**Robot vacuum cleaner with charging station**

**Who and why**
- A consumer brand sells to people in flats who want floors cleaned while they are out, under sofas and beds too.
- It is made for us under contract: 100,000 a year.
- Shelf price about €150, so at most €55 ex works with station and adapter.

**Cleaning**
- Hard floors and short carpet, in orderly rows, at 0.25 m/s or more.
- At least 1,800 Pa of suction with the inlet closed.
- Cleans up to the skirting board.
- Holds at least 0.4 litre of dirt; emptied by hand, without tools.
- A mopping tank will later use the dirt container's place: allow 0.35 kg there.

**Size and mass**
- The cleaner: at most 85 mm high and 370 mm in any direction; soft parts may reach further.
- At most 3.3 kg with station and adapter.
- Docked, the station stands out at most 50 mm beyond the robot.
- The top is flat, wipes clean and resists scratches.

**Getting about**
- Crosses sills of 12 mm.
- Notices furniture that it touches, and stops at stairs.

**Power**
- 1.5 hours of ordinary cleaning.
- Finds its station alone; full again overnight (8 hours).
- 230 V mains, two-pin Europlug socket.
- The owner can change the battery with a screwdriver.

**Environment and standards**
- Indoors, 5 to 35 °C, with dust, hair and fluff.
- IEC 60335-2-2; battery to IEC 62133-2.

**Maker**
- An appliance contractor with moulding shop, tool room, board line and assembly lines. Its suppliers do sheet metal, die casting, turning, cold forming, extrusion, rubber, foam, springs, motors and cells.

**Design reasoning**

**What 85 mm of height leaves**

A body that turns on the spot should be round, so that it can always turn out of a corner. I take a disc of 330 mm with the touch-sensitive front set 5 mm forward: 335 mm long.

Orderly rows need a heading. A laser turret would give a map, but it adds about 20 mm; on a 77 mm body that makes 97, and it takes a large bite out of €55. I steer by gyroscope and wheel encoders. The heading will drift in large rooms and skew the rows, so firmware must square it up again on a straight wall. How often has to be tested, and it costs some cleaning time.

The dirt bin could lift out through a lid in the top or pull out at the rear. A lid breaks the flat top and adds a hinge and a seam. The rear drawer leaves the top whole, and a mopping tank can use the same bay. The top is then a toughened glass disc, 284 by 3 mm. It weighs π × 142² × 3 × 0.0025 = 475 g. An ABS disc would weigh about 200 g, but would scratch.

From front to rear I place castor and battery, blower, roller, bin. The main board lies over the battery. The bin holds about 0.47 litre after filter well and latch pocket are taken off.

**Keeping the nose down**

The middle of the bin's bay lies 106 mm behind the axle. If I add the whole 0.35 kg there to an empty bin, it takes 3.43 × 106 / 121 = 3.0 N off the castor. I estimate 4.2 N there when the bin is empty; the two stair sensors at the rear take off 0.06 N, so 1.1 N remains. That is why the axle lies 5 mm behind the disc's centre; it saves ballast. The dock's contacts push up with another 1.3 N, which would leave nothing. But a tank replaces the bin, and without the bin's estimated 0.19 kg the castor gains 1.9 × 106 / 121 = 1.7 N. That is the thinnest margin in the layout, and has to be tested.

**Wheels that follow the floor**

Each 70 mm wheel hangs on an arm that swings 28° about a pivot 52.4 mm ahead of the axle, a drop of 52.4 × sin 28° = 25 mm. A wheel on vertical slides would need guides in the dustiest place of the robot. The motor lies inside the arm's hollow pivot, so its lead hardly moves.

A brushed 370 motor gives 4 mN m. Three spur stages, 12:44, 12:48 and 14:54, make 56.6 to 1; with about 73 % efficiency the wheel gets 0.165 N m, or 4.7 N at the tread. Two wheels push with 9.4 N. Short carpet at a drag of 0.15 asks 0.15 × 30 = 4.5 N. At 82 rpm the robot runs 0.3 m/s. A brushless motor would last longer, but the price decides for brushed motors and moulded gears. The hardest-worked tooth, on the last pinion, carries 165 / 16.2 = 10.2 N at rated torque. Over 4.4 mm of face, with a form factor of 0.35, that is 10.2 / (4.4 × 0.6 × 0.35) = 11 MPa; at a stall torque of 0.8 N m it is 53 MPa. Acetal bears that briefly, so firmware has to cut a stalled motor.

A spring of about 8.8 N, 28.1 mm above the pivot, presses the wheel down with 8.8 × 28.1 / 52.4 = 4.7 N at the upper stop; when the wheel hangs, the spring is 14 mm shorter and presses less. On the floor a wheel carries at least 10 N: 524 N mm against 247 from the spring and 165 from the drive. Up to rated torque the arm therefore stays on its upper stop, and the body keeps its height.

**Sills, furniture and stairs**

The chassis's floor plate lies 10 mm up, and its lowest points 7.3 mm. The middle 160 mm of the bumper is cut up to 17.3 mm, and two skids behind it lift the nose. The wheel is harder: at a 12 mm edge it needs a friction of tan 49° = 1.15 if nothing else pushes. Firmware must take a sill one wheel at a time, with the other pushing.

The bumper covers the front half and floats on two pegs in kite-shaped windows, 4 mm back and a little to each side, so two switches feel both head-on and glancing knocks. At full speed 4 mm is too short to stop in: with about 6 m/s² of braking, 0.3 m/s takes 7.5 mm. Five infrared pairs behind the window slow the robot first. A dark chair leg that they miss gets a harder knock, still at about 0.2 m/s when the bumper's travel is used up. That stays open: unless trials show no marks, the bumper needs more travel or a soft face. Three sensors look down, at the nose and at both sides. With these alone the robot could back only over floor it has just crossed. Set on its dock by hand it has crossed none, and it leaves the dock backwards: so two more sensors look down at the rear corners, between the bin's bay and the outer wall. They sit 104 mm behind the axle. Backing, the robot can't brake at 6 m/s²: with 3 kg and a centre of mass that I estimate 45 mm up, that takes 3 × 6 × 45 / 121 = 6.7 N off the castor, and the nose lifts. Firmware must back at no more than 0.15 m/s and brake at 0.5 m/s². That takes off 0.6 N and needs 23 mm, so the wheels halt some 80 mm short of an edge. Starting forward unloads the castor in the same way, so firmware must keep to 0.5 m/s² there too. The two rear sensors add to the price.

**Lifting dirt and keeping it**

The roller's core is 149 mm long. A motor in line with it would cost its 38 mm of can in sweeping width, so the motor lies ahead and drives through gears of 7.2 to 1, at about 1,120 rpm. Two rubber blades wipe the floor by 0.3 mm and two bristle rows bend on it by 1.5 mm. The bay is fixed to the chassis; a floating one would suit deep carpet, which nobody asks for. A jam shows only in the motor current. Two side brushes reach 21 mm past the body.

The blower is bought: brushless, 15 W, 2,000 Pa sealed at 20,000 rpm. Air passes the roller, enters the bin, rises through mesh, foam and pleated filter, and leaves by a duct on the left. Foam squeezed by about a third seals the joints round bin, filter and blower inlet. The bin's gasket pushes back with about 7.5 N, which the hand feels when it pushes the bin home.

**Energy and the dock**

I budget 22 W for ordinary cleaning: 33 Wh for 1.5 hours. Three 18650 cells of 2.6 Ah hold 28 Wh and fail; four hold 37. At 0.5 A they fill in 5.2 hours plus the tail of the charge. The mains part is a bought 19 V adapter, so no mains voltage enters robot or dock.

The dock's head is a segment of a ring that follows the bumper. Two sprung bronze strips meet pads 90 mm apart under the nose. A pad is flat over 14.5 mm and a strip is 8 mm wide, so 3 mm of sideways error still gives full contact. Three infrared beacons guide the approach.

**Making 100,000 a year**

Nearly every body part is moulded ABS: at this volume moulds pay, and one chassis moulding replaces many brackets. Most walls have 0.6° of draft and radii at their roots. The ducts are open trays with welded lids, so no core is trapped. Bin, lid and infrared windows are polycarbonate. Gears alternate acetal and nylon. The 200,000 axles are cold headed, since turning wastes steel and time. Contacts come off a progressive die, and foam and flat rubber off steel-rule dies. Gears, covers, wheels and motors serve both sides; only arm cases and wheel housings are handed.

The gear arms are built apart and laid in open saddles, and the housings close over them. Roller drive, side brush motors, ducts, blower and board also go in from above. Most leads run from keyed sockets at the board's edges, along the rim or across the middle. Top and bumper close the body; battery, roller, castor and side brushes go in from below. Those come out again from below too: two screws for the battery door, one for each side brush, snaps for the roller frame and castor.

**Check against the brief**

- Height: met, 77 mm at the bumper's crest. Length: met, 335 mm.
- Mass: met by estimate, 2.98 kg with dock and adapter; to be weighed.
- Docked depth: met, 44.5 mm beyond the nose.
- Dirt: met, 0.47 litre. Emptying: met, by one latch and the lid's two finger tabs.
- 0.35 kg in the bay: met by estimate on a level floor, with at least 1.1 N left on the castor at rest, and 0.5 N in a start at 0.5 m/s²; on the dock to be tested.
- Speed: met, 0.3 m/s. Carpet and orderly rows: to be tested.
- Suction: 2,000 Pa at the blower; leaks to be tested.
- Skirting: the side brushes reach it, 21 mm past the side; pick-up to be tested.
- Flat, scratch-resistant top: met by the glass; ring, button and bumper stand up to 1 mm proud.
- Sills: head on, the nose passes 12 mm. At a slant the bumper's sides, 7.8 mm up, meet the sill first, so firmware must square up before the nose climbs; slanted approach and wheel grip to be tested.
- Furniture: to be tested. Stairs: sensors look down ahead, at both sides and behind; to be tested, also backing off the dock.
- Run time: 1.7 hours on the 22 W budget with new cells; 1.3 at full suction. Not shown yet: the draw has to be measured, and ageing and the way home allowed for.
- Charging: met, 5.2 hours plus the tail. Finding the dock: to be tested.
- Europlug and battery change: met.
- Standards, and use at 5 to 35 °C among dust and hair: to be tested.
- Price: not costed; parts, assembly and the share of the moulds have to be added up against €55 before release. Gyroscope steering, brushed motors, moulded gears, headed axles and shared left and right parts serve it.

design.py (build123d, millimetres) builds the pieces and their assembly, and ends with product, the parts list, where each made piece names the folder of its shop programs. Its other words: bodies: what moves as one, the first standing still; joins: how the copies of a body hold; joints: a tree, each at 0 in the pose drawn; stops: copies that meet at the end of a range; couples: gears, screws, belts and cables; followers: pushed along until they touch; rolls: how it runs on the floor; springs: their two ends; cables: drawn only; order: each copy with the way it comes from, and how far; show: about six seconds of the product at work; along: threaded on before the wire is fixed; limbs: a latch, tab or flap that bends as part of its piece; yearly: how many are made in a year; spec: the ratings, loads, sizes and flows of such a product; drives: what moves each axis; tools: tool points with their payload. Part 1 of 4:

FILE: design.py
"""Slim round robot vacuum with its charging dock and mains adapter. +y is forward, toward the dock."""

import math

from build123d import *


# Mouldings and screws
WALL, SIDE_WALL, THIN_WALL, RIB = 2, 2.5, 1.5, 1.4
DRAFT, SHUT_OFF = 0.6, 3  # edges along which the mould's halves shut on each other lean further
CORNER_R, THIN_CORNER_R = 1, 0.8  # inside corners between walls
BOSS_D, PILOT_D, CLEAR_D = 6.4, 2.3, 3.2  # for 2.9 thread-forming screws
LUG_D, LUG_PILOT_D, LUG_CLEAR_D = 5.2, 1.7, 2.5  # for 2.2 thread-forming screws
TIGHT, GRIP = 0.08, 2.9  # interference of a steel part in a moulding, and the length that grips
PIN_TIGHT, PIN_PLAY = 0.03, 0.05  # fits of thin pins
PINION_TIGHT, FLAT = 0.06, 0.4  # a pinion's fit on its motor's shaft, and the depth of that shaft's flat
BARB, HOOK_GAP = 0.6, 0.2  # overlap of a snap hook, and the gap from its arm to its catch
GLUE_GAP = 0.05  # play of a bonded seat

# Body
BODY_R, FRONT_R = 165, 157  # the chassis is set back under the bumper
FLOOR_Z, SEAM_Z, TOP_Z = 10, 61, 76
FLOOR_TOP = FLOOR_Z + WALL
GLASS_R, GLASS_T, GLASS_GAP = 142, 3, 0.4
DECK_TOP = TOP_Z - GLASS_T
DECK_Z = DECK_TOP - WALL
RIM_START, RIM_CROWN_R, RIM_CROWN_ANGLE, RIM_EDGE_R = 144, 30, 25, 14.4  # the rim falls in two arcs
STEP_R, LEDGE_R, LEDGE_Z, LEDGE_START = 151, 161, 71.3, 21  # ledge under the bumper's top
SPRUE_AT = (0, 17)  # a shallow dome in the floor carries the gate
TOWERS, TOWER_Z = [(30, 143.5), (148.5, -11), (118, -92)], 58  # shell screws, right side
PANEL_ANGLES, PANEL_R, PANEL_W, PANEL_T, PANEL_Z = (-22, 202), 161.2, 38, 1.8, 27  # switch panel and grille
ROCKER_AT, SOCKET_AT, SOCKET_HOLE = (-7, 17), (8, 17), 8.2  # on the switch panel

# Button
BUTTON_Y, BUTTON_D, RING_D, RING_NECK_D, BUTTON_TRAVEL = 67, 23, 30, 27, 0.25
RING_GATE_R = (BUTTON_D + RING_NECK_D) / 4 + 0.1  # on the ring's foot
BUTTON_PLAY = 0.35  # between flange and deck, so that no tolerance holds the switch down
TACT_H, BOARD_T, MASK_T = 5, 1.6, 0.06  # copper and solder mask stand on the laminate
KEY_BOARD, KEY_BOARD_Z, KEY_SCREW_X, KEY_HOLE_D = (46, 26), 62.3, 18, 2.4

# Bumper
BUMPER_Y, BUMPER_TRAVEL, BUMPER_Z, CREST_Z, BUMPER_WALL = 5, 4, 21, 77, 2.2
BUMPER_PLAY = 3  # room to each side, in which it floats and so feels a glancing knock
FLANGE_R, FLANGE_Z = 151.7, 71.7
END_SLANT, CREST_FALL, FALL_ANGLES = 30, 16, (-4, 13)  # toward its slanted ends the crest sinks into the rim
WINDOW_X, WINDOW_Z = 136, (44, 62)
BUMPER_BOSS_R, BUMPER_BOSS_ANGLES, CUP_D = 161, (26, 68), 8.5  # the outer screw cups are the side stops, and meet the chassis before a switch's lever bottoms
PUSH_Z, SPRING_X = 30, 50  # level and place of the springs
SPRING_SEAT_Y, BUMPER_SPRING = 137, (5.8, 0.35, 21)  # outside, wire, fitted length; 0.6 N each
BUMP_R, BUMP_ANGLE, BUMP_Z, BUMP_LEVER_L = 154, 31, 34, 13.5  # a switch at each shoulder, its lever on the bumper's wall
STRIP_Z, STRIP_R, STRIP_SEAT_Z, STRIP_FOOT_R = (7.8, 9.7), 152.5, BUMPER_Z - 1.8, 159.8
GUIDE_AT, GUIDE_D, GUIDE_VEE = (92, 115), 5, 45  # pegs, which the springs centre in the vees of their windows
NOSE_X, NOSE_Z, STRIP_KNEE_Z = 80, 17.3, 13  # the middle of the bumper passes over a step of 15
KEEL, KEEL_Z = (20.6, 23.2, 132, 164), (7.3, NOSE_Z - 1)  # skids that lift the nose onto it: x and y from and to

# Sensors
EYE_ANGLES, RECEIVER_ANGLES, EYE_Z = (41, 62, 90, 118, 139), (83.5, 96.5), 47
EYE_W, RECEIVER_W, EYE_R = 14, 6, 155.8
CLIFF_R, CLIFF_EAR = 148.3, (14, 6)  # ear out and up
CLIFF_PLACES = ((CLIFF_R, 5, -85), (CLIFF_R, 90, 0), (CLIFF_R, 175, 265), (150.7, -46.3, 90), (150.7, 226.3, 90))  # radius, bearing and turn; the last two look down behind
MAGNET, MAGNET_AT, HALL_AT, HALL_H = (8, 3), (87, -84), (102.4, -84), 8  # the bin's magnet faces its Hall switch with 10 mT
SWITCH_PINS, SWITCH_T, LEVER_HINGE, LEVER_LIFT, LEVER_L, LEVER_TRAVEL = 6.5, 5.8, (-5.4, 5.3), 12.5, 10.8, 10.5  # 13 x 6 lever microswitch
SWITCH_PEG_D, SWITCH_HOLE_D, SWITCH_PILOT_D, SWITCH_BOSS = 1.95, 2.1, 1.55, (4.6, 6.9)  # a peg in one hole, a screw in the other

# Drive wheels
TRACK, WHEEL_R, WHEEL_W, RIM_R, TREAD, TREAD_BLOCKS = 224, 35, 18, 30, 1.4, 30
ARM_X, DROP = TRACK / 2 + WHEEL_W / 2 + 1, 28  # inner face of the gear arm; its swing
WHEEL_STAGES = ((0.5, 12, 44), (0.6, 12, 48), (0.6, 14, 54))  # module, pinion, wheel: 56.6 to 1
WHEEL_SHAFTS = [sum(m * (a + b) / 2 for m, a, b in WHEEL_STAGES[:k]) for k in range(4)]
ARM_L, AXLE_Y = WHEEL_SHAFTS[-1], -5  # the axle lies behind the middle, so that a full bin leaves weight on the castor
PIVOT_Y = AXLE_Y + ARM_L
GEAR_W, GEAR_L, GEAR_Z, SHIFT, BACKLASH, PIN_D = 4.2, 9, 2.6, 0.25, 0.12, 2
GATE_PAD_R, GATE_PAD_D = 5.5, 2.2  # a pad on a gear's web carries the gate's mark, clear of the thrust face
ARM_R, ARM_SPLIT, ARM_T, CASE_WALL = (14.4, 19.6), 9, 14.2, 1.8
ARM_LUGS = [(4, 17), (4, -17), (ARM_L + 22, 0)]
SLEEVE_D, SLEEVE_L, TRUNNION_D = 28.4, 24, 8  # the arm's pivot
HORN_R, HORN_LEAN, HORN_Z, FIN_R, FIN_T = 29, 14, (6, ARM_SPLIT), 26, 3.6
WHEEL_SPRING = (7, 0.7, 80)  # outside, wire, fitted length; its hooks bear 85 apart, with 5 N at a wheel that carries 10
AXLE_D, AXLE_HEX, AXLE_SQUARE, AXLE_END_D, AXLE_PLAY, AXLE_STEPS = 5, 8, 3.4, 3, 0.05, (-15, -12, 2, 7.6, ARM_T)
COVER_BUSH_Z, AXLE_TIP_D, AXLE_CLIP_D, AXLE_CLIP_Z, CLIP_T = (8, 11), 2.85, 2.3, 12.4, 0.6  # DIN 6799
WELL = (102, 137, AXLE_Y - 36.5, AXLE_Y + 67)  # wheel well: x from and to, y from and to
HOUSING_SCREWS, HOUSING_Z = [(96.3, 29.5), (144, -28), (144, 37)], WHEEL_R + ARM_R[1]
DROP_SWITCH = (109.5, AXLE_Y + 38, HOUSING_Z + CASE_WALL)
CAN_370, SCREWS_370 = (24.4, 30.8), 8.5  # 370 motor: can, and M3 holes from the middle

# Castor
CASTOR_Y, TRAIL, CASTOR_R, CASTOR_W, FORK_R = 122, 6, 9, 14, 17.2
FORK_Z, CHEEK_Z, STEM_D, STEM_HEAD_D, STEM_Z = (11, 20.5, 27), 3, 4, 7, (19, 47)
SOCKET_TOP, FINGER_W, STEM_GROOVE, STEM_GROOVE_Z = 35, 3.2, (3.2, 1.6), 44.5  # two tapered fingers snap into the groove, and let go under a light pull

# Roller
ROLLER_Y, ROLLER_Z, ROLLER_R, BAY_R, BAY_X = -38, 19, 20.5, 21.5, 80.2  # the bristles bend by 1.5 on the floor
BLADE_R, ROLLER_PIN_D = 19.3, 3 - PIN_PLAY  # the blades wipe the floor; the pin runs in a bush of 3
CORE_X, CORE_BORE, CORE_R, SLOT_W = (-72, 77), 6, 10, 2
BLOCK_X, BLOCK_W, POCKET_X, ROLLER_SHIFT = (-88, -77), 12, -95, 6  # end block and its pocket
DRIVE_X, DRIVE_ANGLE, DRIVE_SQUARE = 83, 28, 5
ROLLER_MODULE, ROLLER_TEETH = 0.6, (12, 40, 13, 38, 28)  # pinion, double gear, idler, last gear: 7.2 to 1
ROLLER_STEPS = [ROLLER_MODULE * (ROLLER_TEETH[a] + ROLLER_TEETH[b]) / 2 for a, b in ((3, 4), (2, 3), (0, 1))]
ROLLER_SHAFTS = [sum(ROLLER_STEPS[:k]) for k in range(4)]  # from the roller to its motor
DRIVE_SPLIT, DRIVE_T, DRIVE_LUGS = 10, 14.2, [(28.5, -17.2), (48.5, 17.4), (10, 15.6)]
DRIVE_FEET, FOOT_T = [(87.5, -54.8, 20), (87, 26.5, 35)], 2.4
CAN_385, SCREWS_385 = (27.7, 37.8), 8  # 385 motor: can, and M2.5 holes from the middle
FRAME_Z, CATCH_Z, LIP = 8, 19, (152, 7.9, 1)
FRAME_HOOKS = [(-62, -9.5, 90), (34, -9.5, 90), (-96, -53.5, 180), (96, -53.5, 0)]  # outer face and heading

# Side brushes
BRUSH_AT, BRUSH_DRIVE_ANGLE, BRUSH_MOTOR, BRUSH_EARS = (106, 86), 140, 22, (-18, 43)
DISH_Z, BRUSH_EAR_Z, BRUSH_SQUARE, BRUSH_HUB_Z = 13, 22, 5, (2.2, 4.9, 6.5, 12.5)
TUFT_ROOT, TUFT_D, TUFT_HOLE, TUFT_DROOP, TUFT_T = (10.5, 6), 2.5, 7, 15, 1.1  # free and straight, a tuft would end 12 under the floor
BRUSH_R, BRUSH_TURN, BRUSH_ROOM = 80, 75, 44  # the tips sweep 21 past the side; their bearing at rest; room round the hub

# Air path
BLOWER_AT, BLOWER_Z, BLOWER_EARS, BLOWER_EAR_R, BLOWER_EYE = (-22, 22), (30, 45.5), (40, 140, 330), 38, 30
MOUNT_H = 5.1  # of the sleeves in the blower's grommets
OUTLET = (-38, -34, -12)  # from the blower's axis: its end in x, its sides in y
BULKHEAD_Y, MOUTH_X, THROAT_Z, MOUTH_Z = -62, 55, (22, 33), (49, 55.5)
HOOD_R, HOOD_SCREWS, EXHAUST_SCREWS = 22, [(43, -20), (-61, -20)], [(-70, 17), (-112, -76)]
FOAM_T = 3  # soft polyether foam, 3.5 kPa where a gasket is squeezed by a third
BIN_GASKET, FILTER_SEAL = (4.5, 3), (5, 3.5)  # free thickness and gap; free thickness and width; each is drawn centred in its gap

# Dust bin
BIN_X, BIN_BAY_X, BIN_Y, BIN_Z = 92.5, 96, BULKHEAD_Y - BIN_GASKET[1], (12, 56.6, 60.6)
LID_T, FILTER_WELL, FILTER_Z, BIN_CORNER_R = 1.8, (64, BIN_Y - 56), 38, 2
MESH_T, FILTER_T, LID_HOOK_Y, COVER_HOOK_Y = 0.4, 8, -99, -138
SEAL_W, SEAL_GAP = 3.2, 2.3  # foam bands round lid and filter cover, squeezed by 28 %
COVER_PEG_D, COVER_PEGS = 3, [(15, -141), (-15, -141)]  # locate the filter cover, outside the dirt chamber
TOE_X, TOE_W = 35, 10  # the filter cover hinges on two toes under the outlet's top edge
FLAP, FLAP_TOP, FLAP_SWING = (116, 16.7, 0.5), 36.2, 70  # rubber flap behind the inlet
LATCH_W, LATCH_Z, LATCH_Y, LATCH_TRAVEL, RIDGE_Z = 34, 30, (-161.3, -153.4), 3.5, 46
LATCH_RELIEF = (0.6, 47)  # depth and foot of the groove in which the latch's gate mark runs free
LATCH_SPRING, LATCH_SPRING_Y = (5, 0.45, 24), -156.5  # outside, wire, fitted length; 3.3 N
BRIDGE_X, BRIDGE_Z = (10.6, 12.2), (20.5, LATCH_Z - LATCH_TRAVEL)  # the latch snaps under two bridges, and stops on them

# Battery, main board and charging pads
PACK, PACK_Y, DOOR, DOOR_SCREW_X = (70, 37, 37), 79, (107, 43), 47.5
PACK_WELL_W, PACK_X, PACK_SOCKET = 83, 5, (-35, 71.5)  # beside the pack is room for its lead, under the board's socket
PACK_ROOM, PACK_PAD = 1.3, (32, 24, 2)  # on top and at one end, for tolerance and swelling; a foam pad lies in each gap
BOARD, BOARD_Y, BOARD_Z, BOARD_SCREWS = (138, 76), 96, 54.5, [(62, 64), (62, 116)]
REAR_SOCKETS = {"wheel": 48, "switch": 33, "charger": 22.6, "bin": 9.5, "roller": 0.5, "blower": -9.5, "right cliff": -26, "left cliff": -36}  # x
FRONT_SOCKETS = {"eye": 47.5, "pad": 38.5, "receiver": 18.6, "middle eye": 0, "cliff": -9.3}  # x
SIDE_SOCKETS = {"cliff": 73, "drop": 81.6, "bump": 89.4, "brush": 97.4, "eye": 106}  # y
BUZZER_AT, SOUND_AT = (54.5, 88), (67, 86)  # under the board, over holes in the floor
KEY_SOCKET, SOCKET_Z, TOP_SOCKET_H = (18, 102), BOARD_Z + BOARD_T + 2.4, 6
PH_PITCH, EH_PITCH = 2, 2.5  # JST plugs
PAD_AT, PAD_Z, PAD_W, PAD_T, PAD_SCREW, PAD_BOSS_Z = (45, 120), 9.4, 18, 0.5, 15, 19
PAD_PATH = [(-20, PAD_BOSS_Z - PAD_Z + PAD_T / 2), (-8, PAD_BOSS_Z - PAD_Z + PAD_T / 2), (-8, PAD_T / 2), (8, PAD_T / 2), (8, 9)]
EYELET_D, EYELET_END = 1.2, 2.5  # solder hole for the lead, so far from the end of a pad or contact

# Dock, about the bumper's centre
DOCK_R, DOCK_BACK_R, DOCK_ANGLE = (166.6, 209.5), 155, 24.5
DOCK_H, DOCK_CAP_Z, DOCK_LAMP, DOCK_BEVEL = 83, 79.5, (25, 184), (1.8, 65)  # the top's border: height and lean
DOCK_Z, RAMP_Z, RAMP = (1, 2.8), 6.8, (57, 92)  # base plate, top of the ramp, its half width and tip
DOCK_WINDOW, DOCK_TOWER, DOCK_TOWER_Z = (189, 22), (60, 185), 66  # the window's reach and sill
DOCK_WINDOW_TOP = DOCK_CAP_Z - 0.5  # the cap seats on the body, clear of the window's gate mark
DOCK_BOARD, DOCK_BOARD_AT, BEACON_X, BEACON_Z = (76, 50), (193, 47), 15, 54
CONTACT_SOCKET = (12, 28)  # x and z; one keyed plug carries the leads of both contacts
DOCK_TOP_SOCKETS = {"inlet": 28, "lamp": -25}  # x; they look up from the top edge, and are plugged with the cap off
BAFFLE_PEGS, BAFFLE_HOLE_D = (7, 5.25), 2.3
DOCK_SOCKET, DOCK_FEET = (183, 12), [(26, 115), (66, 168), (24, 196)]  # radius and height; feet
CONTACT_T, CONTACT_W, CONTACT_R, CONTACT_SCREW, CONTACT_Z = 0.5, 8, 1.5, (172, 10), 4.05
CONTACT_PRELOAD = 5  # degrees by which the leaf is bent up further than it sits: 0.65 N on the pad
CONTACT_TOE, CONTACT_SLOT = (96.5, 101.5, 1.3), (100.5, 156)  # the hump rises 3 before the toe meets the ramp's roof
CONTACT_PATH = [(CONTACT_TOE[0], CONTACT_TOE[2]), CONTACT_TOE[1:], (112, PAD_Z - CONTACT_T / 2), (118, PAD_Z - CONTACT_T / 2), (127, CONTACT_Z), (163.5, CONTACT_Z), (166, CONTACT_SCREW[1] + CONTACT_T / 2), (181, CONTACT_SCREW[1] + CONTACT_T / 2)]

# Adapter with a Europlug (CEE 7/16)
ADAPTER_AT, ADAPTER_TURN, ADAPTER, NECK = (142, -147), 21, (68, 29, 40), (39, 16)
ADAPTER_CROWN = (2, 260)  # rise and radius of its back
ADAPTER_LEAD_Y, ADAPTER_TAIL = 17, ADAPTER[0] - NECK[0] / 2 + 18  # where the lead leaves its strain relief

ADD, CUT = Mode.ADD, Mode.SUBTRACT
ABOVE = (Align.CENTER, Align.CENTER, Align.MIN)
FAR = 400


# ---------------------------------------------------------------- sketches and features


def polar(radius, angle, centre=(0, 0)):
    return centre[0] + radius * math.cos(math.radians(angle)), centre[1] + radius * math.sin(math.radians(angle))


def paired(points):
    """Points of the right side, followed by their twins on the left."""
    return [*points, *[(-p[0], *p[1:]) for p in points]]


def oblong(x0, x1, y0, y1, radius=0):
    with BuildSketch() as sketch:
        with Locations(((x0 + x1) / 2, (y0 + y1) / 2)):
            Rectangle(abs(x1 - x0), abs(y1 - y0))
        if radius:
            fillet(sketch.vertices(), radius)
    return sketch.sketch


def plate(width, depth, radius=0, at=(0, 0)):
    return oblong(at[0] - width / 2, at[0] + width / 2, at[1] - depth / 2, at[1] + depth / 2, radius)


def cut_corners(width, depth, corner=1.5):
    """The corners of a rectangle with chamfers."""
    right = [(width / 2 - corner, -depth / 2), (width / 2, corner - depth / 2), (width / 2, depth / 2 - corner), (width / 2 - corner, depth / 2)]
    return right + [(-x, y) for x, y in right[::-1]]


def discs(diameter, points=((0, 0),)):
    with BuildSketch() as sketch:
        with Locations(*[tuple(p[:2]) for p in points]):
            Circle(diameter / 2)
    return sketch.sketch


def hexagon(across_flats):
    with BuildSketch() as sketch:
        RegularPolygon(across_flats / 2, 6, major_radius=False)
    return sketch.sketch


def outline(*corners):
    """A polygon; a third number rounds that corner."""
    with BuildSketch() as sketch:
        with BuildLine():
            Polyline(*[c[:2] for c in corners], close=True)
        make_face()
        for x, y, radius in (c for c in corners if len(c) == 3):
            fillet(sketch.vertices().sort_by_distance((x, y, 0))[0], radius)
    return sketch.sketch


def hull(circles, inset=0):
    """The outline round a row of circles (x, radius) on the x axis."""
    circles = [(x, r - inset) for x, r in circles]
    leans = [math.degrees(math.acos((r0 - r1) / (x1 - x0))) for (x0, r0), (x1, r1) in zip(circles, circles[1:])]
    with BuildSketch() as sketch:
        with BuildLine():
            for k, (x, r) in enumerate(circles):
                start = leans[k] if k < len(leans) else -leans[-1]
                end = leans[k - 1] if k else 360 - leans[0]
                CenterArc((x, 0), r, start, end - start)
                if 0 < k < len(leans):
                    CenterArc((x, 0), r, -end, end - start)
            for (x0, r0), (x1, r1), lean in zip(circles, circles[1:], leans):
                for side in (lean, -lean):
                    Line(polar(r0, side, (x0, 0)), polar(r1, side, (x1, 0)))
        make_face()
    return sketch.sketch


def placed(shape, at=(0, 0), turn=0):
    return shape.moved(Location((at[0], at[1], 0), (0, 0, turn)))


def gear(module, teeth, shift, turn=0):
    """Involute spur teeth of 20 degrees; at turn 0 a tooth points along x."""
    pressure, pitch_r = math.radians(20), module * teeth / 2
    base_r, tip_r, root_r = pitch_r * math.cos(pressure), pitch_r + module * (1 + shift), pitch_r - module * (1.25 - shift)
    start_r = max(base_r, root_r)

    def half(r):
        roll = math.acos(base_r / max(r, base_r))
        return math.degrees((math.pi / 2 + 2 * shift * math.tan(pressure) - BACKLASH) / teeth + math.tan(pressure) - pressure - math.tan(roll) + roll)

    edges, step = [], 360 / teeth
    for middle in (turn + k * step for k in range(teeth)):
        for side in (-1, 1):
            edges.append(Edge.make_three_point_arc(*[polar(r, middle + side * half(r)) for r in (start_r, (start_r + tip_r) / 2, tip_r)]))
            if start_r > root_r:
                edges.append(Edge.make_line(*[polar(r, middle + side * half(r)) for r in (root_r, start_r)]))
        edges.append(Edge.make_line(polar(tip_r, middle - half(tip_r)), polar(tip_r, middle + half(tip_r))))
        edges.append(Edge.make_line(polar(root_r, middle + half(root_r)), polar(root_r, middle + step - half(root_r))))
    return Face(Wire(edges))


def strip_section(path, thickness, radius):
    """The edge of a bent strip, from the corners of its middle line."""
    with BuildSketch() as sketch:
        with BuildLine():
            FilletPolyline(*path, radius=radius + thickness / 2)
            offset(amount=thickness / 2, side=Side.BOTH)
        make_face()
        for end, inner in ((path[0], path[1]), (path[-1], path[-2])):
            with Locations(Location(end, math.degrees(math.atan2(end[1] - inner[1], end[0] - inner[0])))):
                Rectangle(thickness, 2 * thickness, align=(Align.MIN, Align.CENTER), mode=CUT)
    return sketch.sketch


def drawn(sketch, root, tip, draft=DRAFT, on=Plane.XY):
    """The solids of a sketch, extruded between two levels of a plane, their sides leaning in toward the tip."""
    solids = []
    for face in sketch.faces():
        solid = Solid.extrude(face.moved(Location((0, 0, root))), (0, 0, tip - root))
        if draft:
            sides = [f for f in solid.faces() if abs(f.normal_at().Z) < 0.5]
            solid = solid.draft(sides, Plane((0, 0, root), z_dir=(0, 0, tip - root)), draft)
        solids.append(solid.moved(on.location))
    return solids


def level_edges(shape, z):
    return shape.edges().filter_by(lambda edge: all(abs(edge.position_at(t).Z - z) < 0.001 for t in (0, 0.5, 1)))


def rooted(solid, z, radius):
    """A wall or boss that starts at the level z, with a fillet all round its root."""
    slab = drawn(plate(2 * FAR, 2 * FAR), z, z - math.copysign(1, solid.center().Z - z), 0)[0]
    standing = (slab + solid).solid()
    return (standing.fillet(radius, level_edges(standing, z).filter_by(lambda edge: edge.length < 2 * FAR - 1)) - slab).solid()


def hollow(sketch, mouth, floor, radius=CORNER_R, draft=DRAFT):
    """The room of a pocket, with a fillet all round its floor."""
    room = drawn(sketch, mouth, floor, draft)[0]
    return room.fillet(radius, level_edges(room, floor))


def rise(sketch, root, tip, mode=ADD, draft=DRAFT, on=Plane.XY, pair=False, radius=0):
    """Extrude with draft; pair repeats the feature on the left side, and radius rounds its root."""
    solids = [rooted(s, root, radius) if radius else s for s in drawn(sketch, root, tip, draft, on)]
    add(solids + [s.mirror(Plane.YZ) for s in solids if pair], mode=mode)


def radiused(sketch, radius, corners):
    """A sketch with a radius on the corners next to these points."""
    face = sketch.face()
    return face.fillet_2d(radius, [face.vertices().sort_by_distance((x, y, 0))[0] for x, y in corners])


def spun(sketch, angle=360, start=0):
    """The solid of a sketch in radius and height, revolved about z."""
    return Solid.revolve(sketch.faces()[0].moved(Plane.XZ.location), angle, Axis.Z).rotate(Axis.Z, start)


def bore(diameter, points, mouth, floor, on=Plane.XY):
    """Cored pin holes."""
    rise(discs(diameter, points), mouth, floor, CUT, 0, on)


def pilot(points, mouth, floor, diameter=PILOT_D):
    """Holes for thread-forming screws, with a lead-in."""
    rise(discs(diameter, points), mouth, floor, CUT)
    rise(discs(diameter + 0.8, points), mouth, mouth + math.copysign(0.5, floor - mouth), CUT, 40)


def seat(diameter, points, mouth, floor, length=GRIP, draft=DRAFT, tight=TIGHT):
    """A press seat for a steel or bronze part: a drafted lead-in, then a straight grip."""
    grip = floor + math.copysign(min(length, abs(mouth - floor) - 0.5), mouth - floor)
    bore(diameter - tight, points, grip, floor)
    rise(discs(diameter - tight, points), grip, mouth, CUT, -draft)


def bosses(points, root, top, diameter=BOSS_D, hole=PILOT_D, radius=0):
    rise(discs(diameter, points), root, top, radius=radius)
    pilot(points, top, root, hole)


def hook_lean(root, catch):
    return abs(catch - root) * math.tan(math.radians(DRAFT))


def barb_face(root, catch, ramp, reach):
    """The two ends of a barb's bearing face; ramp is its slope, 0 for a square catch and 1 for one that pulls off."""
    slope = math.copysign(ramp, catch - root)
    return [(x, catch + (x - HOOK_GAP) * slope) for x in (hook_lean(root, catch), reach)]


def hook(at, heading, width, root, catch, ramp=0, thickness=1.2):
    """A snap arm whose outer face stands at `at`; its barb looks along heading and bears at the level catch."""
    way, (foot, crest) = math.copysign(1, catch - root), barb_face(root, catch, ramp, HOOK_GAP + BARB)
    tip = crest[1] + 2.6 * way
    section = outline((-thickness - 1.3 * foot[0], root), (0, root), foot, crest, (crest[0], crest[1] + 0.5 * way), (-0.2, tip), (-thickness, tip))
    arm = drawn(section, -width, width, 0, Plane.XZ)[0] & drawn(plate(12, width), root, tip, SHUT_OFF)[0]
    add(placed(arm, at, heading))


def barb_room(at, heading, width, root, catch, ramp=0):
    """The room under a hook's barb, which the mould's other half fills with a wedge."""
    foot, crest = barb_face(root, catch, ramp, 1)
    section = outline((0, root), (1 + abs(crest[1] - root) * math.tan(math.radians(SHUT_OFF)), root), crest, foot)
    return placed(drawn(section, -width, width, 0, Plane.XZ)[0] & drawn(plate(12, width), root, 2 * catch - root, SHUT_OFF)[0], at, heading)


def top_edges(part, axis=Axis.Z, end=-1):
    return part.edges().group_by(axis)[end]


def mirrored(part):
    with BuildPart() as twin:
        add(part.mirror(Plane.YZ))
    return twin.part


# ---------------------------------------------------------------- chassis


def behind_seam(inset=0):
    """What lies behind the slanted seam between body and bumper."""
    y = -inset / math.cos(math.radians(END_SLANT))
    far = polar(60, -END_SLANT, (STEP_R, y))
    return outline((STEP_R, y), far, (far[0], -FAR), (-far[0], -FAR), (-far[0], far[1]), (-STEP_R, y))


def chassis_plan(inset=0):
    plan = (discs(2 * (BODY_R - inset)) & behind_seam(inset)) + discs(2 * (FRONT_R - inset))
    return radiused(plan, CORNER_R + inset, paired([(FRONT_R - inset, 0)]))


def well_plan(outset=0):
    return oblong(WELL[0] - outset, WELL[1] + outset, WELL[2] - outset, WELL[3] + outset, 3 + outset)


def roller_bay(outset=0, root=FLOOR_Z):
    """The arch over the roller: round in front, square toward the throat."""
    r, lean = BAY_R + outset, (ROLLER_Z + BAY_R - root) * math.tan(math.radians(DRAFT))
    rear = (ROLLER_Y - r + lean, ROLLER_Z + r)
    section = outline((ROLLER_Y + r + lean, root), (ROLLER_Y + r, ROLLER_Z + r, r - 0.5), rear if outset else (*rear, 2), (ROLLER_Y - r, root))
    bay = (drawn(section, -100, 100, 0, Plane.YZ)[0] & drawn(plate(2 * (BAY_X + outset), FAR), root, SEAM_Z)[0]).solid()
    return bay.fillet(CORNER_R + outset, level_edges(bay, ROLLER_Z + r).filter_by(Axis.Y))


def battery_plan(outset=0):
    return plate(PACK_WELL_W + 2 * outset, PACK[1] + 2 + 2 * outset, 1.5 + outset, (0, PACK_Y))


def cliff_places():
    return [Location((*polar(r, bearing), FLOOR_TOP), (0, 0, turn)) for r, bearing, turn in CLIFF_PLACES]


CLIFF_SCREWS = [polar(CLIFF_EAR[0], turn, polar(r, bearing)) for r, bearing, turn in CLIFF_PLACES]
BRUSH_SCREWS = paired([polar(r, BRUSH_DRIVE_ANGLE, BRUSH_AT) for r in BRUSH_EARS])
BLOWER_SCREWS = [polar(BLOWER_EAR_R, a, BLOWER_AT) for a in BLOWER_EARS]
PAD_SCREWS = paired([(PAD_AT[0] - PAD_SCREW, PAD_AT[1])])
DOOR_SCREWS = paired([(DOOR_SCREW_X, PACK_Y)])
BAY_TOP, PACK_TOP = ROLLER_Z + BAY_R + WALL, FLOOR_TOP + PACK[2] + PACK_ROOM
EXHAUST_Z, HOOD_Z = BLOWER_Z[0] - 0.1 - THIN_WALL, MOUTH_Z[0] - THIN_WALL
BUMP_PORT = (SPRING_X - 6, SPRING_X + 6, FLOOR_TOP, PUSH_Z + 4.5)  # lets the spring through the front wall
BUMP_SWITCH, BUMP_TURN = (*polar(BUMP_R, BUMP_ANGLE, (0, BUMPER_Y)), BUMP_Z), BUMP_ANGLE - 90
DOOR_SEAT_Z, BLOWER_FOOT_Z = FLOOR_TOP + 2.6, BLOWER_Z[0] - 1.5


def keel_tops():
    top = drawn(oblong(*KEEL), FLOOR_TOP, KEEL_Z[1], SHUT_OFF)[0]
    return [top, top.mirror(Plane.YZ)]


def keel():
    """A ramp of 40 degrees that starts under the bumper's edge."""
    (heel, tip), (low, top) = KEEL[2:], KEEL_Z
    side = outline((tip, top), (tip, top - 0.6), (tip - 10, low, 4), (heel + 8, low, 4), (heel, FLOOR_Z), (heel, FLOOR_Z + 1), (tip - 10, FLOOR_Z + 1), (tip - 10, top))
    return drawn(side, 0, KEEL[1] + 1, 0, Plane.YZ)[0] & (keel_tops()[0] + drawn(oblong(*KEEL), FLOOR_TOP, low)[0])


def hood_notch():
    """In the bulkhead, for the hood's mouth."""
    return drawn(plate(2 * MOUTH_X + 10.4, 8, at=(0, BULKHEAD_Y)), SEAM_Z, BAY_TOP)[0]


def roller_arch():
    """The arch's outside, blended into the bulkhead, the end block's pocket and the floor."""
    bay, half = roller_bay(WALL, FLOOR_TOP), BLOCK_W / 2 + 2.3
    pocket = drawn(oblong(POCKET_X - WALL, -BAY_X, ROLLER_Y - half, ROLLER_Y + half), FLOOR_TOP, ROLLER_Z + BLOCK_W / 2 + WALL)[0]
    bulkhead = drawn(oblong(-BAY_X - 6, BAY_X + 6, BULKHEAD_Y + 0.2, BULKHEAD_Y + SIDE_WALL), FLOOR_TOP, BAY_TOP + 3)[0]
    with BuildPart() as arch:
        add(bay)
        for wall in (pocket, bulkhead):
            add(wall)
            fillet(arch.edges(Select.NEW).filter_by(lambda edge: edge.center().Z > FLOOR_TOP + 1), CORNER_R + 0.5)
    return rooted(arch.part.solid(), FLOOR_TOP, CORNER_R) - hood_notch()


def chassis_tub():
    """Floor and outer wall, with the openings in that wall."""
    with BuildPart() as tub:
        outer = chassis_plan() - oblong(-BIN_BAY_X, BIN_BAY_X, -FAR, BULKHEAD_Y, 5)
        inner = chassis_plan(SIDE_WALL) - oblong(-BIN_BAY_X - SIDE_WALL, BIN_BAY_X + SIDE_WALL, -FAR, BULKHEAD_Y + SIDE_WALL, 5 + SIDE_WALL)
        rise(outer - radiused(inner, WALL, paired([(BODY_R, -10), (BIN_BAY_X, -BODY_R)])), FLOOR_TOP, SEAM_Z, radius=CORNER_R)
        rise(chassis_plan(), FLOOR_TOP, SEAM_Z, Mode.INTERSECT)
        rise(chassis_plan() - oblong(8 - BIN_BAY_X, BIN_BAY_X - 8, -FAR, BULKHEAD_Y - 5, 3), FLOOR_TOP, FLOOR_Z, draft=25)
        add([keel(), keel().mirror(Plane.YZ)])
        rise(discs(26, [SPRUE_AT]), FLOOR_Z, KEEL_Z[0], draft=72)
        rise(discs(25, [SPRUE_AT]), FLOOR_TOP, KEEL_Z[0] + WALL, CUT, 72)
        add(hood_notch(), mode=CUT)
        rise(oblong(*BUMP_PORT), -FRONT_R, -SPRING_SEAT_Y, CUT, 0, Plane.XZ, pair=True)
        notches = [(a, EYE_W) for a in EYE_ANGLES] + [(a, RECEIVER_W) for a in RECEIVER_ANGLES]
        rise(Sketch([placed(plate(6, width + 0.5, at=(EYE_R, 0)), turn=angle) for angle, width in notches]), SEAM_Z, EYE_Z, CUT)
        rise(placed(plate(14.4, 10), BUMP_SWITCH, BUMP_TURN), SEAM_Z, BUMP_Z, CUT, pair=True)
        # guides of the switch panel and the grille
        back = PANEL_R - PANEL_T - 0.1
        for angle in PANEL_ANGLES:
            for side in (-1, 1):
                edge, post = side * (PANEL_W / 2 + 0.1), side * (PANEL_W / 2 + 2.3)
                rise(placed(oblong(back + 0.2, PANEL_R + 2, side * (PANEL_W / 2 - 2), edge + side * 0.4), turn=angle), FLOOR_TOP, PANEL_Z)
                rise(placed(oblong(back - 2.2, PANEL_R + 1.5, edge, post) + oblong(back - 2.2, back + 0.25, side * (PANEL_W / 2 - 2.5), post), turn=angle), FLOOR_TOP, PANEL_Z + 24)
            rise(placed(oblong(PANEL_R - 1, FAR, -PANEL_W / 2 + 3, PANEL_W / 2 - 3), turn=angle), SEAM_Z, PANEL_Z + 2.5, CUT)
    return tub.part


def stem_room():
    """The castor's bore, up to the bead of its fingers."""
    r, (groove, _) = STEM_D / 2 + 0.1, STEM_GROOVE
    return spun(outline((0, FORK_Z[2]), (r + 0.5, FORK_Z[2]), (r, FORK_Z[2] + 0.5), (r, STEM_GROOVE_Z - 0.65), (groove / 2 + PIN_PLAY, STEM_GROOVE_Z - 0.15), (0, STEM_GROOVE_Z - 0.15))).moved(Pos(0, CASTOR_Y))


def finger_taper():
    return drawn(plate(3 * STEM_D, FINGER_W, at=(0, CASTOR_Y)), SOCKET_TOP, STEM_Z[1], SHUT_OFF)[0]


def stem_fingers():
    """Their bead is ramped both ways, so that the castor pulls out from below."""
    r, bead, z = STEM_D / 2 + 0.1, STEM_GROOVE[0] / 2 + PIN_PLAY, STEM_GROOVE_Z
    finger = spun(outline((bead, SOCKET_TOP), (r + 1.3, SOCKET_TOP), (r + 1.1, z + 0.9), (r + 0.2, z + 0.9), (bead, z + 0.2)))
    return (finger.moved(Pos(0, CASTOR_Y)) & finger_taper()).solids()


def chassis_wells():
    """Walls round the roller, the wheels, the battery, the castor and the side brushes."""
    with BuildPart() as wells:
        rise(well_plan(2.2), FLOOR_TOP, WHEEL_R, pair=True, radius=CORNER_R)
        rise(well_plan(), FLOOR_TOP, WHEEL_R, CUT, -DRAFT, pair=True)
        add(saddles() + [s.mirror(Plane.YZ) for s in saddles()], mode=CUT)
        # roller's arch, with the gasket's seat behind
        add(roller_arch())
        rise(oblong(-MOUTH_X - 5, MOUTH_X + 5, BULKHEAD_Y, BULKHEAD_Y + WALL), FLOOR_TOP, BAY_TOP, draft=0)
        rise(discs(BOSS_D, HOOD_SCREWS), ROLLER_Z + 9, HOOD_Z)
        pilot(HOOD_SCREWS, HOOD_Z, HOOD_Z - 10)
        # battery well and its door's frame
        rise(plate(DOOR[0] + 4.4, DOOR[1] + 4.4, 5, (0, PACK_Y)), FLOOR_TOP, FLOOR_TOP + WALL)
        rise(battery_plan(WALL), FLOOR_TOP + WALL, PACK_TOP + THIN_WALL, radius=CORNER_R)
        rise(discs(12.4, DOOR_SCREWS), FLOOR_TOP, DOOR_SEAT_Z + WALL)
        rise(discs(BOSS_D, DOOR_SCREWS), DOOR_SEAT_Z, DOOR_SEAT_Z + 10)
        rise(discs(2 * (FORK_R + 1 + WALL), [(0, CASTOR_Y)]), FLOOR_TOP, FORK_Z[2] + WALL, radius=CORNER_R)
        rise(discs(STEM_D + 4.4, [(0, CASTOR_Y)]), FORK_Z[2] + WALL, SOCKET_TOP, radius=CORNER_R)
        add(stem_fingers())
        rise(plate(8, RIB + 0.4, at=(20, PACK_Y + 17)) + plate(8, RIB + 0.4, at=(0, PACK_Y - 19.5)), PACK_TOP + THIN_WALL, BOARD_Z)  # rests for the board
        rise(plate(8, RIB + 0.4, at=(9, CASTOR_Y + 10.5)), FORK_Z[2] + WALL, BOARD_Z, pair=True, radius=CORNER_R)
        rise(discs(31, [BRUSH_AT]), FLOOR_TOP, DISH_Z + WALL, draft=50, pair=True, radius=WALL)
    return wells.part


def chassis_posts():
    """Ribs, towers, screw bosses and seats that stand on the floor."""
    with BuildPart() as posts:
        rise(plate(RIB, 70, at=(26, 21)) + plate(RIB, 46, at=(68, 11)) + plate(60, RIB, at=(56, 34)), FLOOR_TOP, FLOOR_TOP + 4.5, pair=True, radius=THIN_CORNER_R)
        rise(discs(10.8, paired(TOWERS)), FLOOR_TOP, TOWER_Z + 1.5, radius=CORNER_R)
        bore(BOSS_D, paired(TOWERS), TOWER_Z + 1.5, TOWER_Z)
        rise(discs(9, paired(BOARD_SCREWS)), FLOOR_TOP, BOARD_Z - 7, radius=CORNER_R)
        rise(discs(BOSS_D, paired(BOARD_SCREWS)), BOARD_Z - 7, BOARD_Z)
        pilot(paired(BOARD_SCREWS), BOARD_Z, BOARD_Z - 9)
        for points, top in ((paired(HOUSING_SCREWS), WHEEL_R), (BRUSH_SCREWS, BRUSH_EAR_Z), (BLOWER_SCREWS, BLOWER_FOOT_Z), (EXHAUST_SCREWS, EXHAUST_Z), *[([foot], foot[2]) for foot in DRIVE_FEET]):
            bosses(points, FLOOR_TOP, top, radius=CORNER_R)
        rise(plate(3, 5.6, at=(WELL[0] - 2.6, HOUSING_SCREWS[0][1])), FLOOR_TOP, WHEEL_R, pair=True)  # ties that boss to the well
        bosses(CLIFF_SCREWS, FLOOR_TOP, FLOOR_TOP + CLIFF_EAR[1], LUG_D, LUG_PILOT_D, THIN_CORNER_R)
        bosses(PAD_SCREWS, FLOOR_TOP, PAD_BOSS_Z, LUG_D, LUG_PILOT_D, THIN_CORNER_R)
    return posts.part


def switch_holes(at, turn=0):
    return [polar(side * SWITCH_PINS / 2, turn, at) for side in (-1, 1)]


BUMP_SCREWS = paired(switch_holes(BUMP_SWITCH, BUMP_TURN)[1:])


def chassis_seats():
    """For the bumper's switches and springs, and the catches of the roller frame."""
    peg, screw = switch_holes(BUMP_SWITCH, BUMP_TURN)
    with BuildPart() as seats:
        rise(placed(plate(2.7, 3), peg, BUMP_TURN) + discs(SWITCH_BOSS[0], [screw]), FLOOR_TOP, BUMP_Z, pair=True)
        rise(discs(SWITCH_PEG_D, [peg]), BUMP_Z, BUMP_Z + GRIP, draft=0, pair=True)
        rise(plate(8, 2.2, at=(SPRING_X, SPRING_SEAT_Y - 1)) + plate(RIB, 5, at=(SPRING_X, SPRING_SEAT_Y - 4)), FLOOR_TOP, BUMP_PORT[3], pair=True, radius=THIN_CORNER_R)
        rise(discs(4.4, [(SPRING_X, PUSH_Z)]), 1 - SPRING_SEAT_Y, -SPRING_SEAT_Y - 4.5, draft=4, on=Plane.XZ, pair=True)
        rise(Sketch([placed(oblong(0.1, 1.8, -4, 4), (x, y), heading) for x, y, heading in FRAME_HOOKS]), FLOOR_TOP, CATCH_Z)
    return seats.part


def drive_notch():
    """Lets the roller's square through the arch's right end."""
    return drawn(oblong(BAY_X - 2, DRIVE_X + 1, ROLLER_Y - 5.5, ROLLER_Y + 5.5), FLOOR_Z, ROLLER_Z + 5, SHUT_OFF)[0]


def guide_window():
    """A kite round the bumper's peg: from its vee the peg can go back, to either side, or both."""
    r, slope = GUIDE_D / 2, math.tan(math.radians(GUIDE_VEE))
    apex, half = r / math.cos(math.radians(GUIDE_VEE)), r + BUMPER_PLAY + 0.3
    side = [(half, apex - half * slope, 1), (r, -r - BUMPER_TRAVEL, 1)]
    return placed(outline((0, apex, 1), *side, *[(-p[0], *p[1:]) for p in side[::-1]]), GUIDE_AT)


def chassis_rooms():
    """All that is hollowed out from below."""
    with BuildPart() as rooms:
        add([roller_bay(), drive_notch()])
        add(hollow(oblong(POCKET_X, 3 - BAY_X, ROLLER_Y - BLOCK_W / 2 - 0.3, ROLLER_Y + BLOCK_W / 2 + 0.3, CORNER_R + 0.5), FLOOR_Z, ROLLER_Z + BLOCK_W / 2))
        for tip in (FLOOR_Z, FLOOR_TOP + CORNER_R):
            rise(oblong(DRIVE_X - 0.4, DRIVE_X + DRIVE_T + 0.5, ROLLER_Y - 9.5, ROLLER_Y + 18), FLOOR_TOP, tip, draft=-DRAFT)
        rise(oblong(-MOUTH_X, MOUTH_X, *THROAT_Z, 3), -BULKHEAD_Y + 1, -BULKHEAD_Y - 4, on=Plane.XZ)
        rise(Sketch([placed(oblong(-2.6, 0.1, -4.2, 4.2), (x, y), heading) for x, y, heading in FRAME_HOOKS]), FLOOR_TOP, FLOOR_Z, draft=-DRAFT)
        rise(well_plan(), FLOOR_TOP, FLOOR_Z, draft=-DRAFT, pair=True)
        # battery
        rise(plate(DOOR[0] + 0.5, DOOR[1] + 0.5, 3.2, (0, PACK_Y)) + plate(DOOR[0] + 1.8, 8, 0.5, (0, PACK_Y)), FLOOR_Z, FLOOR_TOP)  # the notches clear the door's gate mark
        add(hollow(battery_plan(), FLOOR_TOP, PACK_TOP))
        rise(plate(8.6, 18, 1, PACK_SOCKET), PACK_TOP, PACK_TOP + THIN_WALL, draft=0)
        rise(discs(9.2, DOOR_SCREWS), FLOOR_TOP, DOOR_SEAT_Z)
        rise(discs(PILOT_D, DOOR_SCREWS), DOOR_SEAT_Z, DOOR_SEAT_Z + 8.5)
        # castor, side brushes and sound holes
        add(hollow(discs(2 * (FORK_R + 1), [(0, CASTOR_Y)]), FLOOR_Z, FORK_Z[2]))
        add(stem_room())
        add([hollow(discs(31, [at]), FLOOR_Z, DISH_Z, WALL, 50) for at in paired([BRUSH_AT])])
        rise(discs(10, [BRUSH_AT]), DISH_Z, DISH_Z + WALL, draft=0, pair=True)
        rise(discs(3, [SOUND_AT, *[polar(4.6 * ring, 60 * k / ring, SOUND_AT) for ring in (1, 2) for k in range(6 * ring)]]), FLOOR_Z, FLOOR_TOP, draft=0)
        # towers
        rise(discs(7.4, paired(TOWERS)), FLOOR_Z, TOWER_Z - WALL)
        rise(discs(CLEAR_D, paired(TOWERS)), TOWER_Z - WALL, TOWER_Z, draft=0)
        rise(discs(5.6, paired(BOARD_SCREWS)), FLOOR_Z, BOARD_Z - 9)
        # windows for the charging pads, the bumper's pegs and the cliff sensors
        rise(plate(16.9, PAD_W + 0.4, at=PAD_AT) + guide_window(), FLOOR_Z, FLOOR_TOP, draft=0, pair=True)
        rise(Sketch([placed(plate(16.4, 6.4, 1), polar(r, bearing), turn) for r, bearing, turn in CLIFF_PLACES]), FLOOR_Z, FLOOR_TOP)
    return rooms.part


def make_chassis():
    """One ribbed tub with the roller's arch, wells for wheels, battery and castor, and the bin's bay."""
    with BuildPart() as chassis:
        for features in (chassis_tub(), chassis_wells(), chassis_posts(), chassis_seats()):
            add(features)
        add(chassis_rooms(), mode=CUT)
        pilot(BUMP_SCREWS, BUMP_Z, BUMP_Z - SWITCH_BOSS[1], SWITCH_PILOT_D)
    return chassis.part


def make_battery_door():
    """Lies flush in the floor, its screws sunk in two cups"""
    cups = paired([(DOOR_SCREW_X, 0)])
    with BuildPart() as door:
        rise(plate(*DOOR, 3), WALL, 0)
        rise(discs(8.8, cups), WALL, DOOR_SEAT_Z - FLOOR_Z)
        rise(plate(RIB, PACK[1] - 6, at=(PACK_X - PACK[0] / 2 - RIB / 2 - 0.05, 0)), WALL, WALL + 6)  # holds the pack endways
        rise(discs(6.1, cups), 0, 2.6, CUT)
        bore(CLEAR_D, cups, 2.6, 6)
    return door.part


def make_battery_pad():
    """Sticks in the well, and presses the pack against the door or its rib"""
    with BuildPart() as pad:
        rise(plate(*PACK_PAD[:2], 2), 0, PACK_PAD[2], draft=0)
    return pad.part


PANEL_H = SEAM_Z - PANEL_Z


def make_switch_panel():
    """Slides down into the right wall; cut-out 13.5 x 8.5 for the rocker switch, hole for the M8 socket"""
    with BuildPart() as panel:
        rise(oblong(-PANEL_W / 2, PANEL_W / 2, 0, PANEL_H, 0.8), 0, PANEL_T)
        rise(plate(8.5, 13.5, at=ROCKER_AT), PANEL_T, 0, CUT, 0)
        bore(SOCKET_HOLE, [SOCKET_AT], 0, PANEL_T)
    return panel.part


def make_grille():
    """Slides down into the left wall, at the end of the exhaust duct"""
    with BuildPart() as grille:
        rise(oblong(-PANEL_W / 2, PANEL_W / 2, 0, PANEL_H, 0.8), 0, PANEL_T)
        for k in range(-3, 4):
            rise(plate(2.6, 15.5, 1.2, (4 * k, 11.2)), PANEL_T, 0, CUT)
    return grille.part


def make_charging_pad():
    """Hangs through the floor beside the castor; its lead is soldered into the upright tab, so that the screw carries no current"""
    with BuildPart() as pad:
        rise(strip_section(PAD_PATH, PAD_T, PAD_T), -PAD_W / 2, PAD_W / 2, draft=0, on=Plane.XZ)
        bore(LUG_CLEAR_D, [(-PAD_SCREW, 0)], 5, 12)
        bore(EYELET_D, [(0, PAD_PATH[-1][1] - EYELET_END)], 0, PAD_W, Plane.YZ)
    return pad.part


# ---------------------------------------------------------------- top shell and button


def rim_section(inset=0):
    """Half section of the body's top, filled to its axis, so far under the surface."""
    crown = (RIM_START, TOP_Z - RIM_CROWN_R)
    edge = polar(RIM_CROWN_R - RIM_EDGE_R, 90 - RIM_CROWN_ANGLE, crown)
    end = math.degrees(math.asin((SEAM_Z - edge[1]) / (RIM_EDGE_R - inset)))
    with BuildSketch() as sketch:
        with BuildLine():
            CenterArc(crown, RIM_CROWN_R - inset, 90 - RIM_CROWN_ANGLE, RIM_CROWN_ANGLE)
            CenterArc(edge, RIM_EDGE_R - inset, end, 90 - RIM_CROWN_ANGLE - end)
            Polyline((RIM_START, TOP_Z - inset), (0, TOP_Z - inset), (0, SEAM_Z), polar(RIM_EDGE_R - inset, end, edge))
        make_face()
    return sketch.sketch


KEY_SCREWS = paired([(KEY_SCREW_X, BUTTON_Y)])
ARCH_X = (WELL[0] - WALL, ARM_X + THIN_WALL)


def rim_ends():
    """Bounds the full rim; its end faces lean back from the ledge's level."""
    level = LEDGE_Z - WALL
    return drawn(behind_seam(), level, TOP_Z + 1, SHUT_OFF)[0] + drawn(behind_seam(), level, SEAM_Z, SHUT_OFF)[0]

def make_top_shell():
    """A deck for the glass inside a full, round rim; in front the rim steps down to a ledge under the bumper."""
    edge = GLASS_R + GLASS_GAP
    deck = oblong(0, edge + WALL, DECK_Z, TOP_Z - 1)
    recess = outline((0, DECK_TOP), (edge, DECK_TOP), (edge + 0.1, TOP_Z + 1), (0, TOP_Z + 1))
    rear = rim_section() - rim_section(2.4) + deck - recess
    step = outline((0, DECK_Z - 2), (STEP_R + 0.1, DECK_Z - 2), (STEP_R - 0.1, TOP_Z + 1), (0, TOP_Z + 1))
    riser = outline((STEP_R - 1.9, LEDGE_Z - WALL), (STEP_R + 0.05, LEDGE_Z - WALL), (STEP_R - 0.05, 74), (STEP_R - 2, 74))
    ledge = outline((STEP_R - 1, LEDGE_Z), (LEDGE_R - 0.5, LEDGE_Z), (LEDGE_R, LEDGE_Z - WALL), (FRONT_R - 0.3, LEDGE_Z - WALL, CORNER_R), (FRONT_R - 0.45, SEAM_Z), (FRONT_R - 1.95, SEAM_Z),
                    (FRONT_R - 2.1, LEDGE_Z - WALL, CORNER_R), (STEP_R - 1, LEDGE_Z - WALL))
    shelf = outline((STEP_R - 1.7, LEDGE_Z - WALL), (FRONT_R - 1, LEDGE_Z - WALL), (FRONT_R - 1.1, LEDGE_Z - WALL - THIN_WALL), (STEP_R - 1.6, LEDGE_Z - WALL - THIN_WALL))
    with BuildPart() as shell:
        add(spun(rear, 180, 180) & rim_ends())
        add(spun((rear & step) + riser, 182, -1))
        rise(discs(GLASS_R), DECK_Z, DECK_TOP, draft=0)  # the middle of the deck runs through
        add(spun(ledge, 180 - 2 * LEDGE_START, LEDGE_START))
        add([spun(shelf, LEDGE_START - 1, start) for start in (3, 178 - LEDGE_START)])  # closes the gap in which the bumper's ends float
        for angle in PANEL_ANGLES:  # ribs that keep switch panel and grille down
            rise(placed(oblong(PANEL_R - PANEL_T - 1, PANEL_R + 0.4, -RIB / 2, RIB / 2), turn=angle), SEAM_Z + 7.6, SEAM_Z)
        rise(oblong(-10, 10, LATCH_Y[0] - 1.8, LATCH_Y[0] - 0.65), SEAM_Z + 4.6, SEAM_Z)  # an upright face for the latch's catch
        # ribs that keep the bin down, and stiffeners
        rise(plate(RIB + 0.2, 46, at=(82, -92)), DECK_Z, BIN_Z[1] + LID_T + 0.3, pair=True, radius=CORNER_R)
        for rib in (plate(150, RIB, at=(0, -75)), plate(150, RIB, at=(0, -115)), plate(150, RIB, at=(0, -35)), plate(RIB, 116, at=(0, -77))):
            rise(rib, DECK_Z, DECK_Z - 4)
        rise(discs(BOSS_D, paired(TOWERS)), TOP_Z - 2, TOWER_Z)
        pilot(paired(TOWERS), TOWER_Z, DECK_Z + 0.6)
        bosses(KEY_SCREWS, DECK_Z, KEY_BOARD_Z + BOARD_T, LUG_D, LUG_PILOT_D)
        bore(BUTTON_D + 0.4, [(0, BUTTON_Y)], DECK_Z, DECK_TOP)
        rise(discs(3, [(RING_GATE_R, BUTTON_Y)]), DECK_TOP, DECK_TOP - 0.6, CUT)  # takes the ring's gate mark
        rise(oblong(ARCH_X[0] - 1, ARCH_X[1] + 1, AXLE_Y - 16, AXLE_Y + 16, 3), DECK_TOP, DECK_Z, CUT, pair=True)  # room for the wheel arches
    return shell.part


def make_top_glass():
    with BuildPart() as glass:
        Cylinder(GLASS_R, GLASS_T, align=ABOVE)
        chamfer(top_edges(glass), 0.7)
        with Locations((0, BUTTON_Y)):
            Hole(RING_NECK_D / 2 + 1, GLASS_T)
    return glass.part


def make_button_ring():
    """Stands on the deck and covers the edge of the hole in the glass."""
    inside, top = BUTTON_D / 2 + 0.2, GLASS_T + 1
    with BuildPart() as ring:
        add(spun(outline((inside, GLASS_T), (inside + 0.05, 0), (RING_NECK_D / 2 - 0.05, 0), (RING_NECK_D / 2, GLASS_T), (RING_D / 2, GLASS_T), (RING_D / 2, GLASS_T + 0.4), (RING_D / 2 - 1.2, top),
                         (inside + 0.5, top), (inside + 0.02, top - 0.5))))
    return ring.part


STEM_FOOT = KEY_BOARD_Z + BOARD_T + TACT_H - DECK_Z


def make_button():
    """Its flange lies under the deck, its stem on the tactile switch."""
    r, top, flange = BUTTON_D / 2, TOP_Z + 0.8 - DECK_Z, -BUTTON_PLAY
    with BuildPart() as button:
        add(spun(outline((0, top), (r - 2.6, top), (r - 2.3, top - 0.2), (r - 0.1, top - 0.2, 0.6), (r, flange), (r + 1.5, flange), (r + 1.5, flange - 1.3), (r - 1.4, flange - 1.3), (r - 1.5, top - 1.8, THIN_CORNER_R), (1.5, top - 1.8, THIN_CORNER_R),
                         (1.4, STEM_FOOT), (0, STEM_FOOT))))
    return button.part


def make_button_board():
    with BuildPart() as board:
        rise(outline(*cut_corners(*KEY_BOARD)), 0, BOARD_T, draft=0)
        bore(KEY_HOLE_D, paired([(KEY_SCREW_X, 0)]), 0, BOARD_T)
    return board.part


BOARD_CORNERS = paired([(BOARD[0] / 2, -BOARD[1] / 2), (BOARD[0] / 2, BOARD[1] / 2 - 12), (BOARD[0] / 2 - 12, BOARD[1] / 2)])
BOARD_CORNERS = BOARD_CORNERS[:3] + BOARD_CORNERS[:2:-1]
BOARD_HOLES = paired([(x, y - BOARD_Y) for x, y in BOARD_SCREWS])


def make_main_board():
    with BuildPart() as board:
        rise(outline(*BOARD_CORNERS), 0, BOARD_T, draft=0)
        bore(CLEAR_D, BOARD_HOLES, 0, BOARD_T)
    return board.part


# ---------------------------------------------------------------- bumper, about its own centre

BUMPER_SCREWS = paired([polar(BUMPER_BOSS_R, a) for a in BUMPER_BOSS_ANGLES])
BUMPER_SEAT_Y = SPRING_SEAT_Y + BUMPER_SPRING[2] - BUMPER_Y
BUMPER_LANES = [(SPRING_X - 4.5, BUMPER_SCREWS[1][0] + 3.5), (BUMPER_SCREWS[0][0] - 3.5, BUMPER_SCREWS[0][0] + 3.5)]  # over pegs and bosses the crest is filled flat


def bumper_r(z, inset=0):
    return BODY_R - inset - (z - BUMPER_Z) * math.tan(math.radians(DRAFT))


def bumper_band(outer, inner, half, z0, z1):
    """A band that follows the bumper's wall between two depths under its face, with round ends and drafted edges."""
    band = spun(outline((bumper_r(z0 + 0.06, outer), z0 + 0.06), (bumper_r(z1 - 0.06, outer), z1 - 0.06), (bumper_r(z1, inner), z1), (bumper_r(z0, inner), z0)), 180)
    return band & drawn(oblong(-half, half, z0 - 1, z1 + 1, 6.5), -82, -BODY_R - 1, on=Plane.XZ)[0]


def bumper_section(fall=0):
    """Wall, crest and the hollow slope that runs in over the shell's ledge; at fall 1 the crest has sunk into the rim."""
    crest, under = CREST_Z - CREST_FALL * fall, CREST_Z - BUMPER_WALL - (CREST_FALL - 1) * fall
    shoulder = (bumper_r(crest - 2.6), crest - 2.6)
    ridge = (162 - 0.5 * fall, CREST_Z - 10 * fall)
    lip = (FLANGE_R + 0.02, 73.4)
    lean = math.radians(50 * fall)
    with BuildSketch() as sketch:
        with BuildLine():
            Polyline(lip, (FLANGE_R, FLANGE_Z), (156.4, FLANGE_Z - 2.4 * fall), (160 - fall, CREST_Z - BUMPER_WALL - 8.2 * fall), (bumper_r(under, BUMPER_WALL), under), (BODY_R - BUMPER_WALL, BUMPER_Z), (BODY_R, BUMPER_Z), shoulder)
            Spline(shoulder, ridge, tangents=((-0.02, 1), (-math.cos(lean), math.sin(lean))))
            Spline(ridge, (159.4, CREST_Z - 0.4 - 7.2 * fall), (155.6, 74.2 - 2 * fall), lip, tangents=((-math.cos(lean), math.sin(lean)), (-1, 0.2 * fall - 0.1)))
        make_face()
    return sketch.sketch


def bumper_end():
    first, last = FALL_ANGLES
    rows = [bumper_section((1 - k / 6) ** 2).faces()[0].moved(Plane.XZ.location).rotate(Axis.Z, first + (last - first) * k / 6) for k in range(7)]
    with BuildPart() as end:
        loft(rows)
        rise(behind_seam(), CREST_Z + 1, BUMPER_Z - 1, CUT)
    return end.part


def make_bumper():
    """Half a ring with a raised crest."""
    under = CREST_Z - BUMPER_WALL
    fill = spun(outline((155, FLANGE_Z), (163, FLANGE_Z), (163, under + 0.5), (160, under + 0.5), (155, FLANGE_Z + 0.5)), 180)
    inside, end = discs(2 * (BODY_R - 1.2)), bumper_end()
    with BuildPart() as bumper:
        add(spun(bumper_section(), 180 - 2 * FALL_ANGLES[1], FALL_ANGLES[1]))
        add([end, end.mirror(Plane.YZ)])
        for lane in BUMPER_LANES:
            pad = fill & drawn(oblong(*lane, 40, FAR), FLANGE_Z - 1, CREST_Z, 0)[0]
            add([pad, pad.mirror(Plane.YZ)])
        rise(discs(2 * (STEP_R + BUMPER_PLAY + 0.3), [(0, -BUMPER_PLAY)]), CREST_Z, SEAM_Z, CUT, 0)  # toward its ends the flange leaves room to float
        # bosses for the strip, seats for the springs
        rise(discs(LUG_D + 0.2, BUMPER_SCREWS), PUSH_Z, BUMPER_Z)
        rise(oblong(SPRING_X - 3.2, SPRING_X + 3.2, BUMPER_SEAT_Y, FAR) & inside, PUSH_Z, PUSH_Z - 2.5, pair=True)
        rise(discs(4.4, [(SPRING_X, PUSH_Z)]), -BUMPER_SEAT_Y - 3, 4.5 - BUMPER_SEAT_Y, draft=3, on=Plane.XZ, pair=True)
        pilot(BUMPER_SCREWS, BUMPER_Z, PUSH_Z, LUG_PILOT_D)
        rise(oblong(-WINDOW_X, WINDOW_X, *WINDOW_Z, 4), -80, -BODY_R - 1, CUT, 0, Plane.XZ)
    return bumper.part


def make_bumper_window():
    """Passes infrared; its flange is bonded behind the bumper's wall"""
    low, high = WINDOW_Z
    with BuildPart() as window:
        add(bumper_band(0.8, BUMPER_WALL + 0.5, WINDOW_X - 0.2, low + 0.15, high - 0.15))
        add(bumper_band(BUMPER_WALL, BUMPER_WALL + 1.2, WINDOW_X + 1.5, low - 2, high + 2))
    return window.part


def nose_room():
    return drawn(oblong(-NOSE_X, NOSE_X, 60, BODY_R + 5), NOSE_Z, STRIP_Z[0], -10)[0]


def strip_ends():
    return drawn(behind_seam(0.6), BUMPER_Z, STRIP_Z[0], -SHUT_OFF)[0]
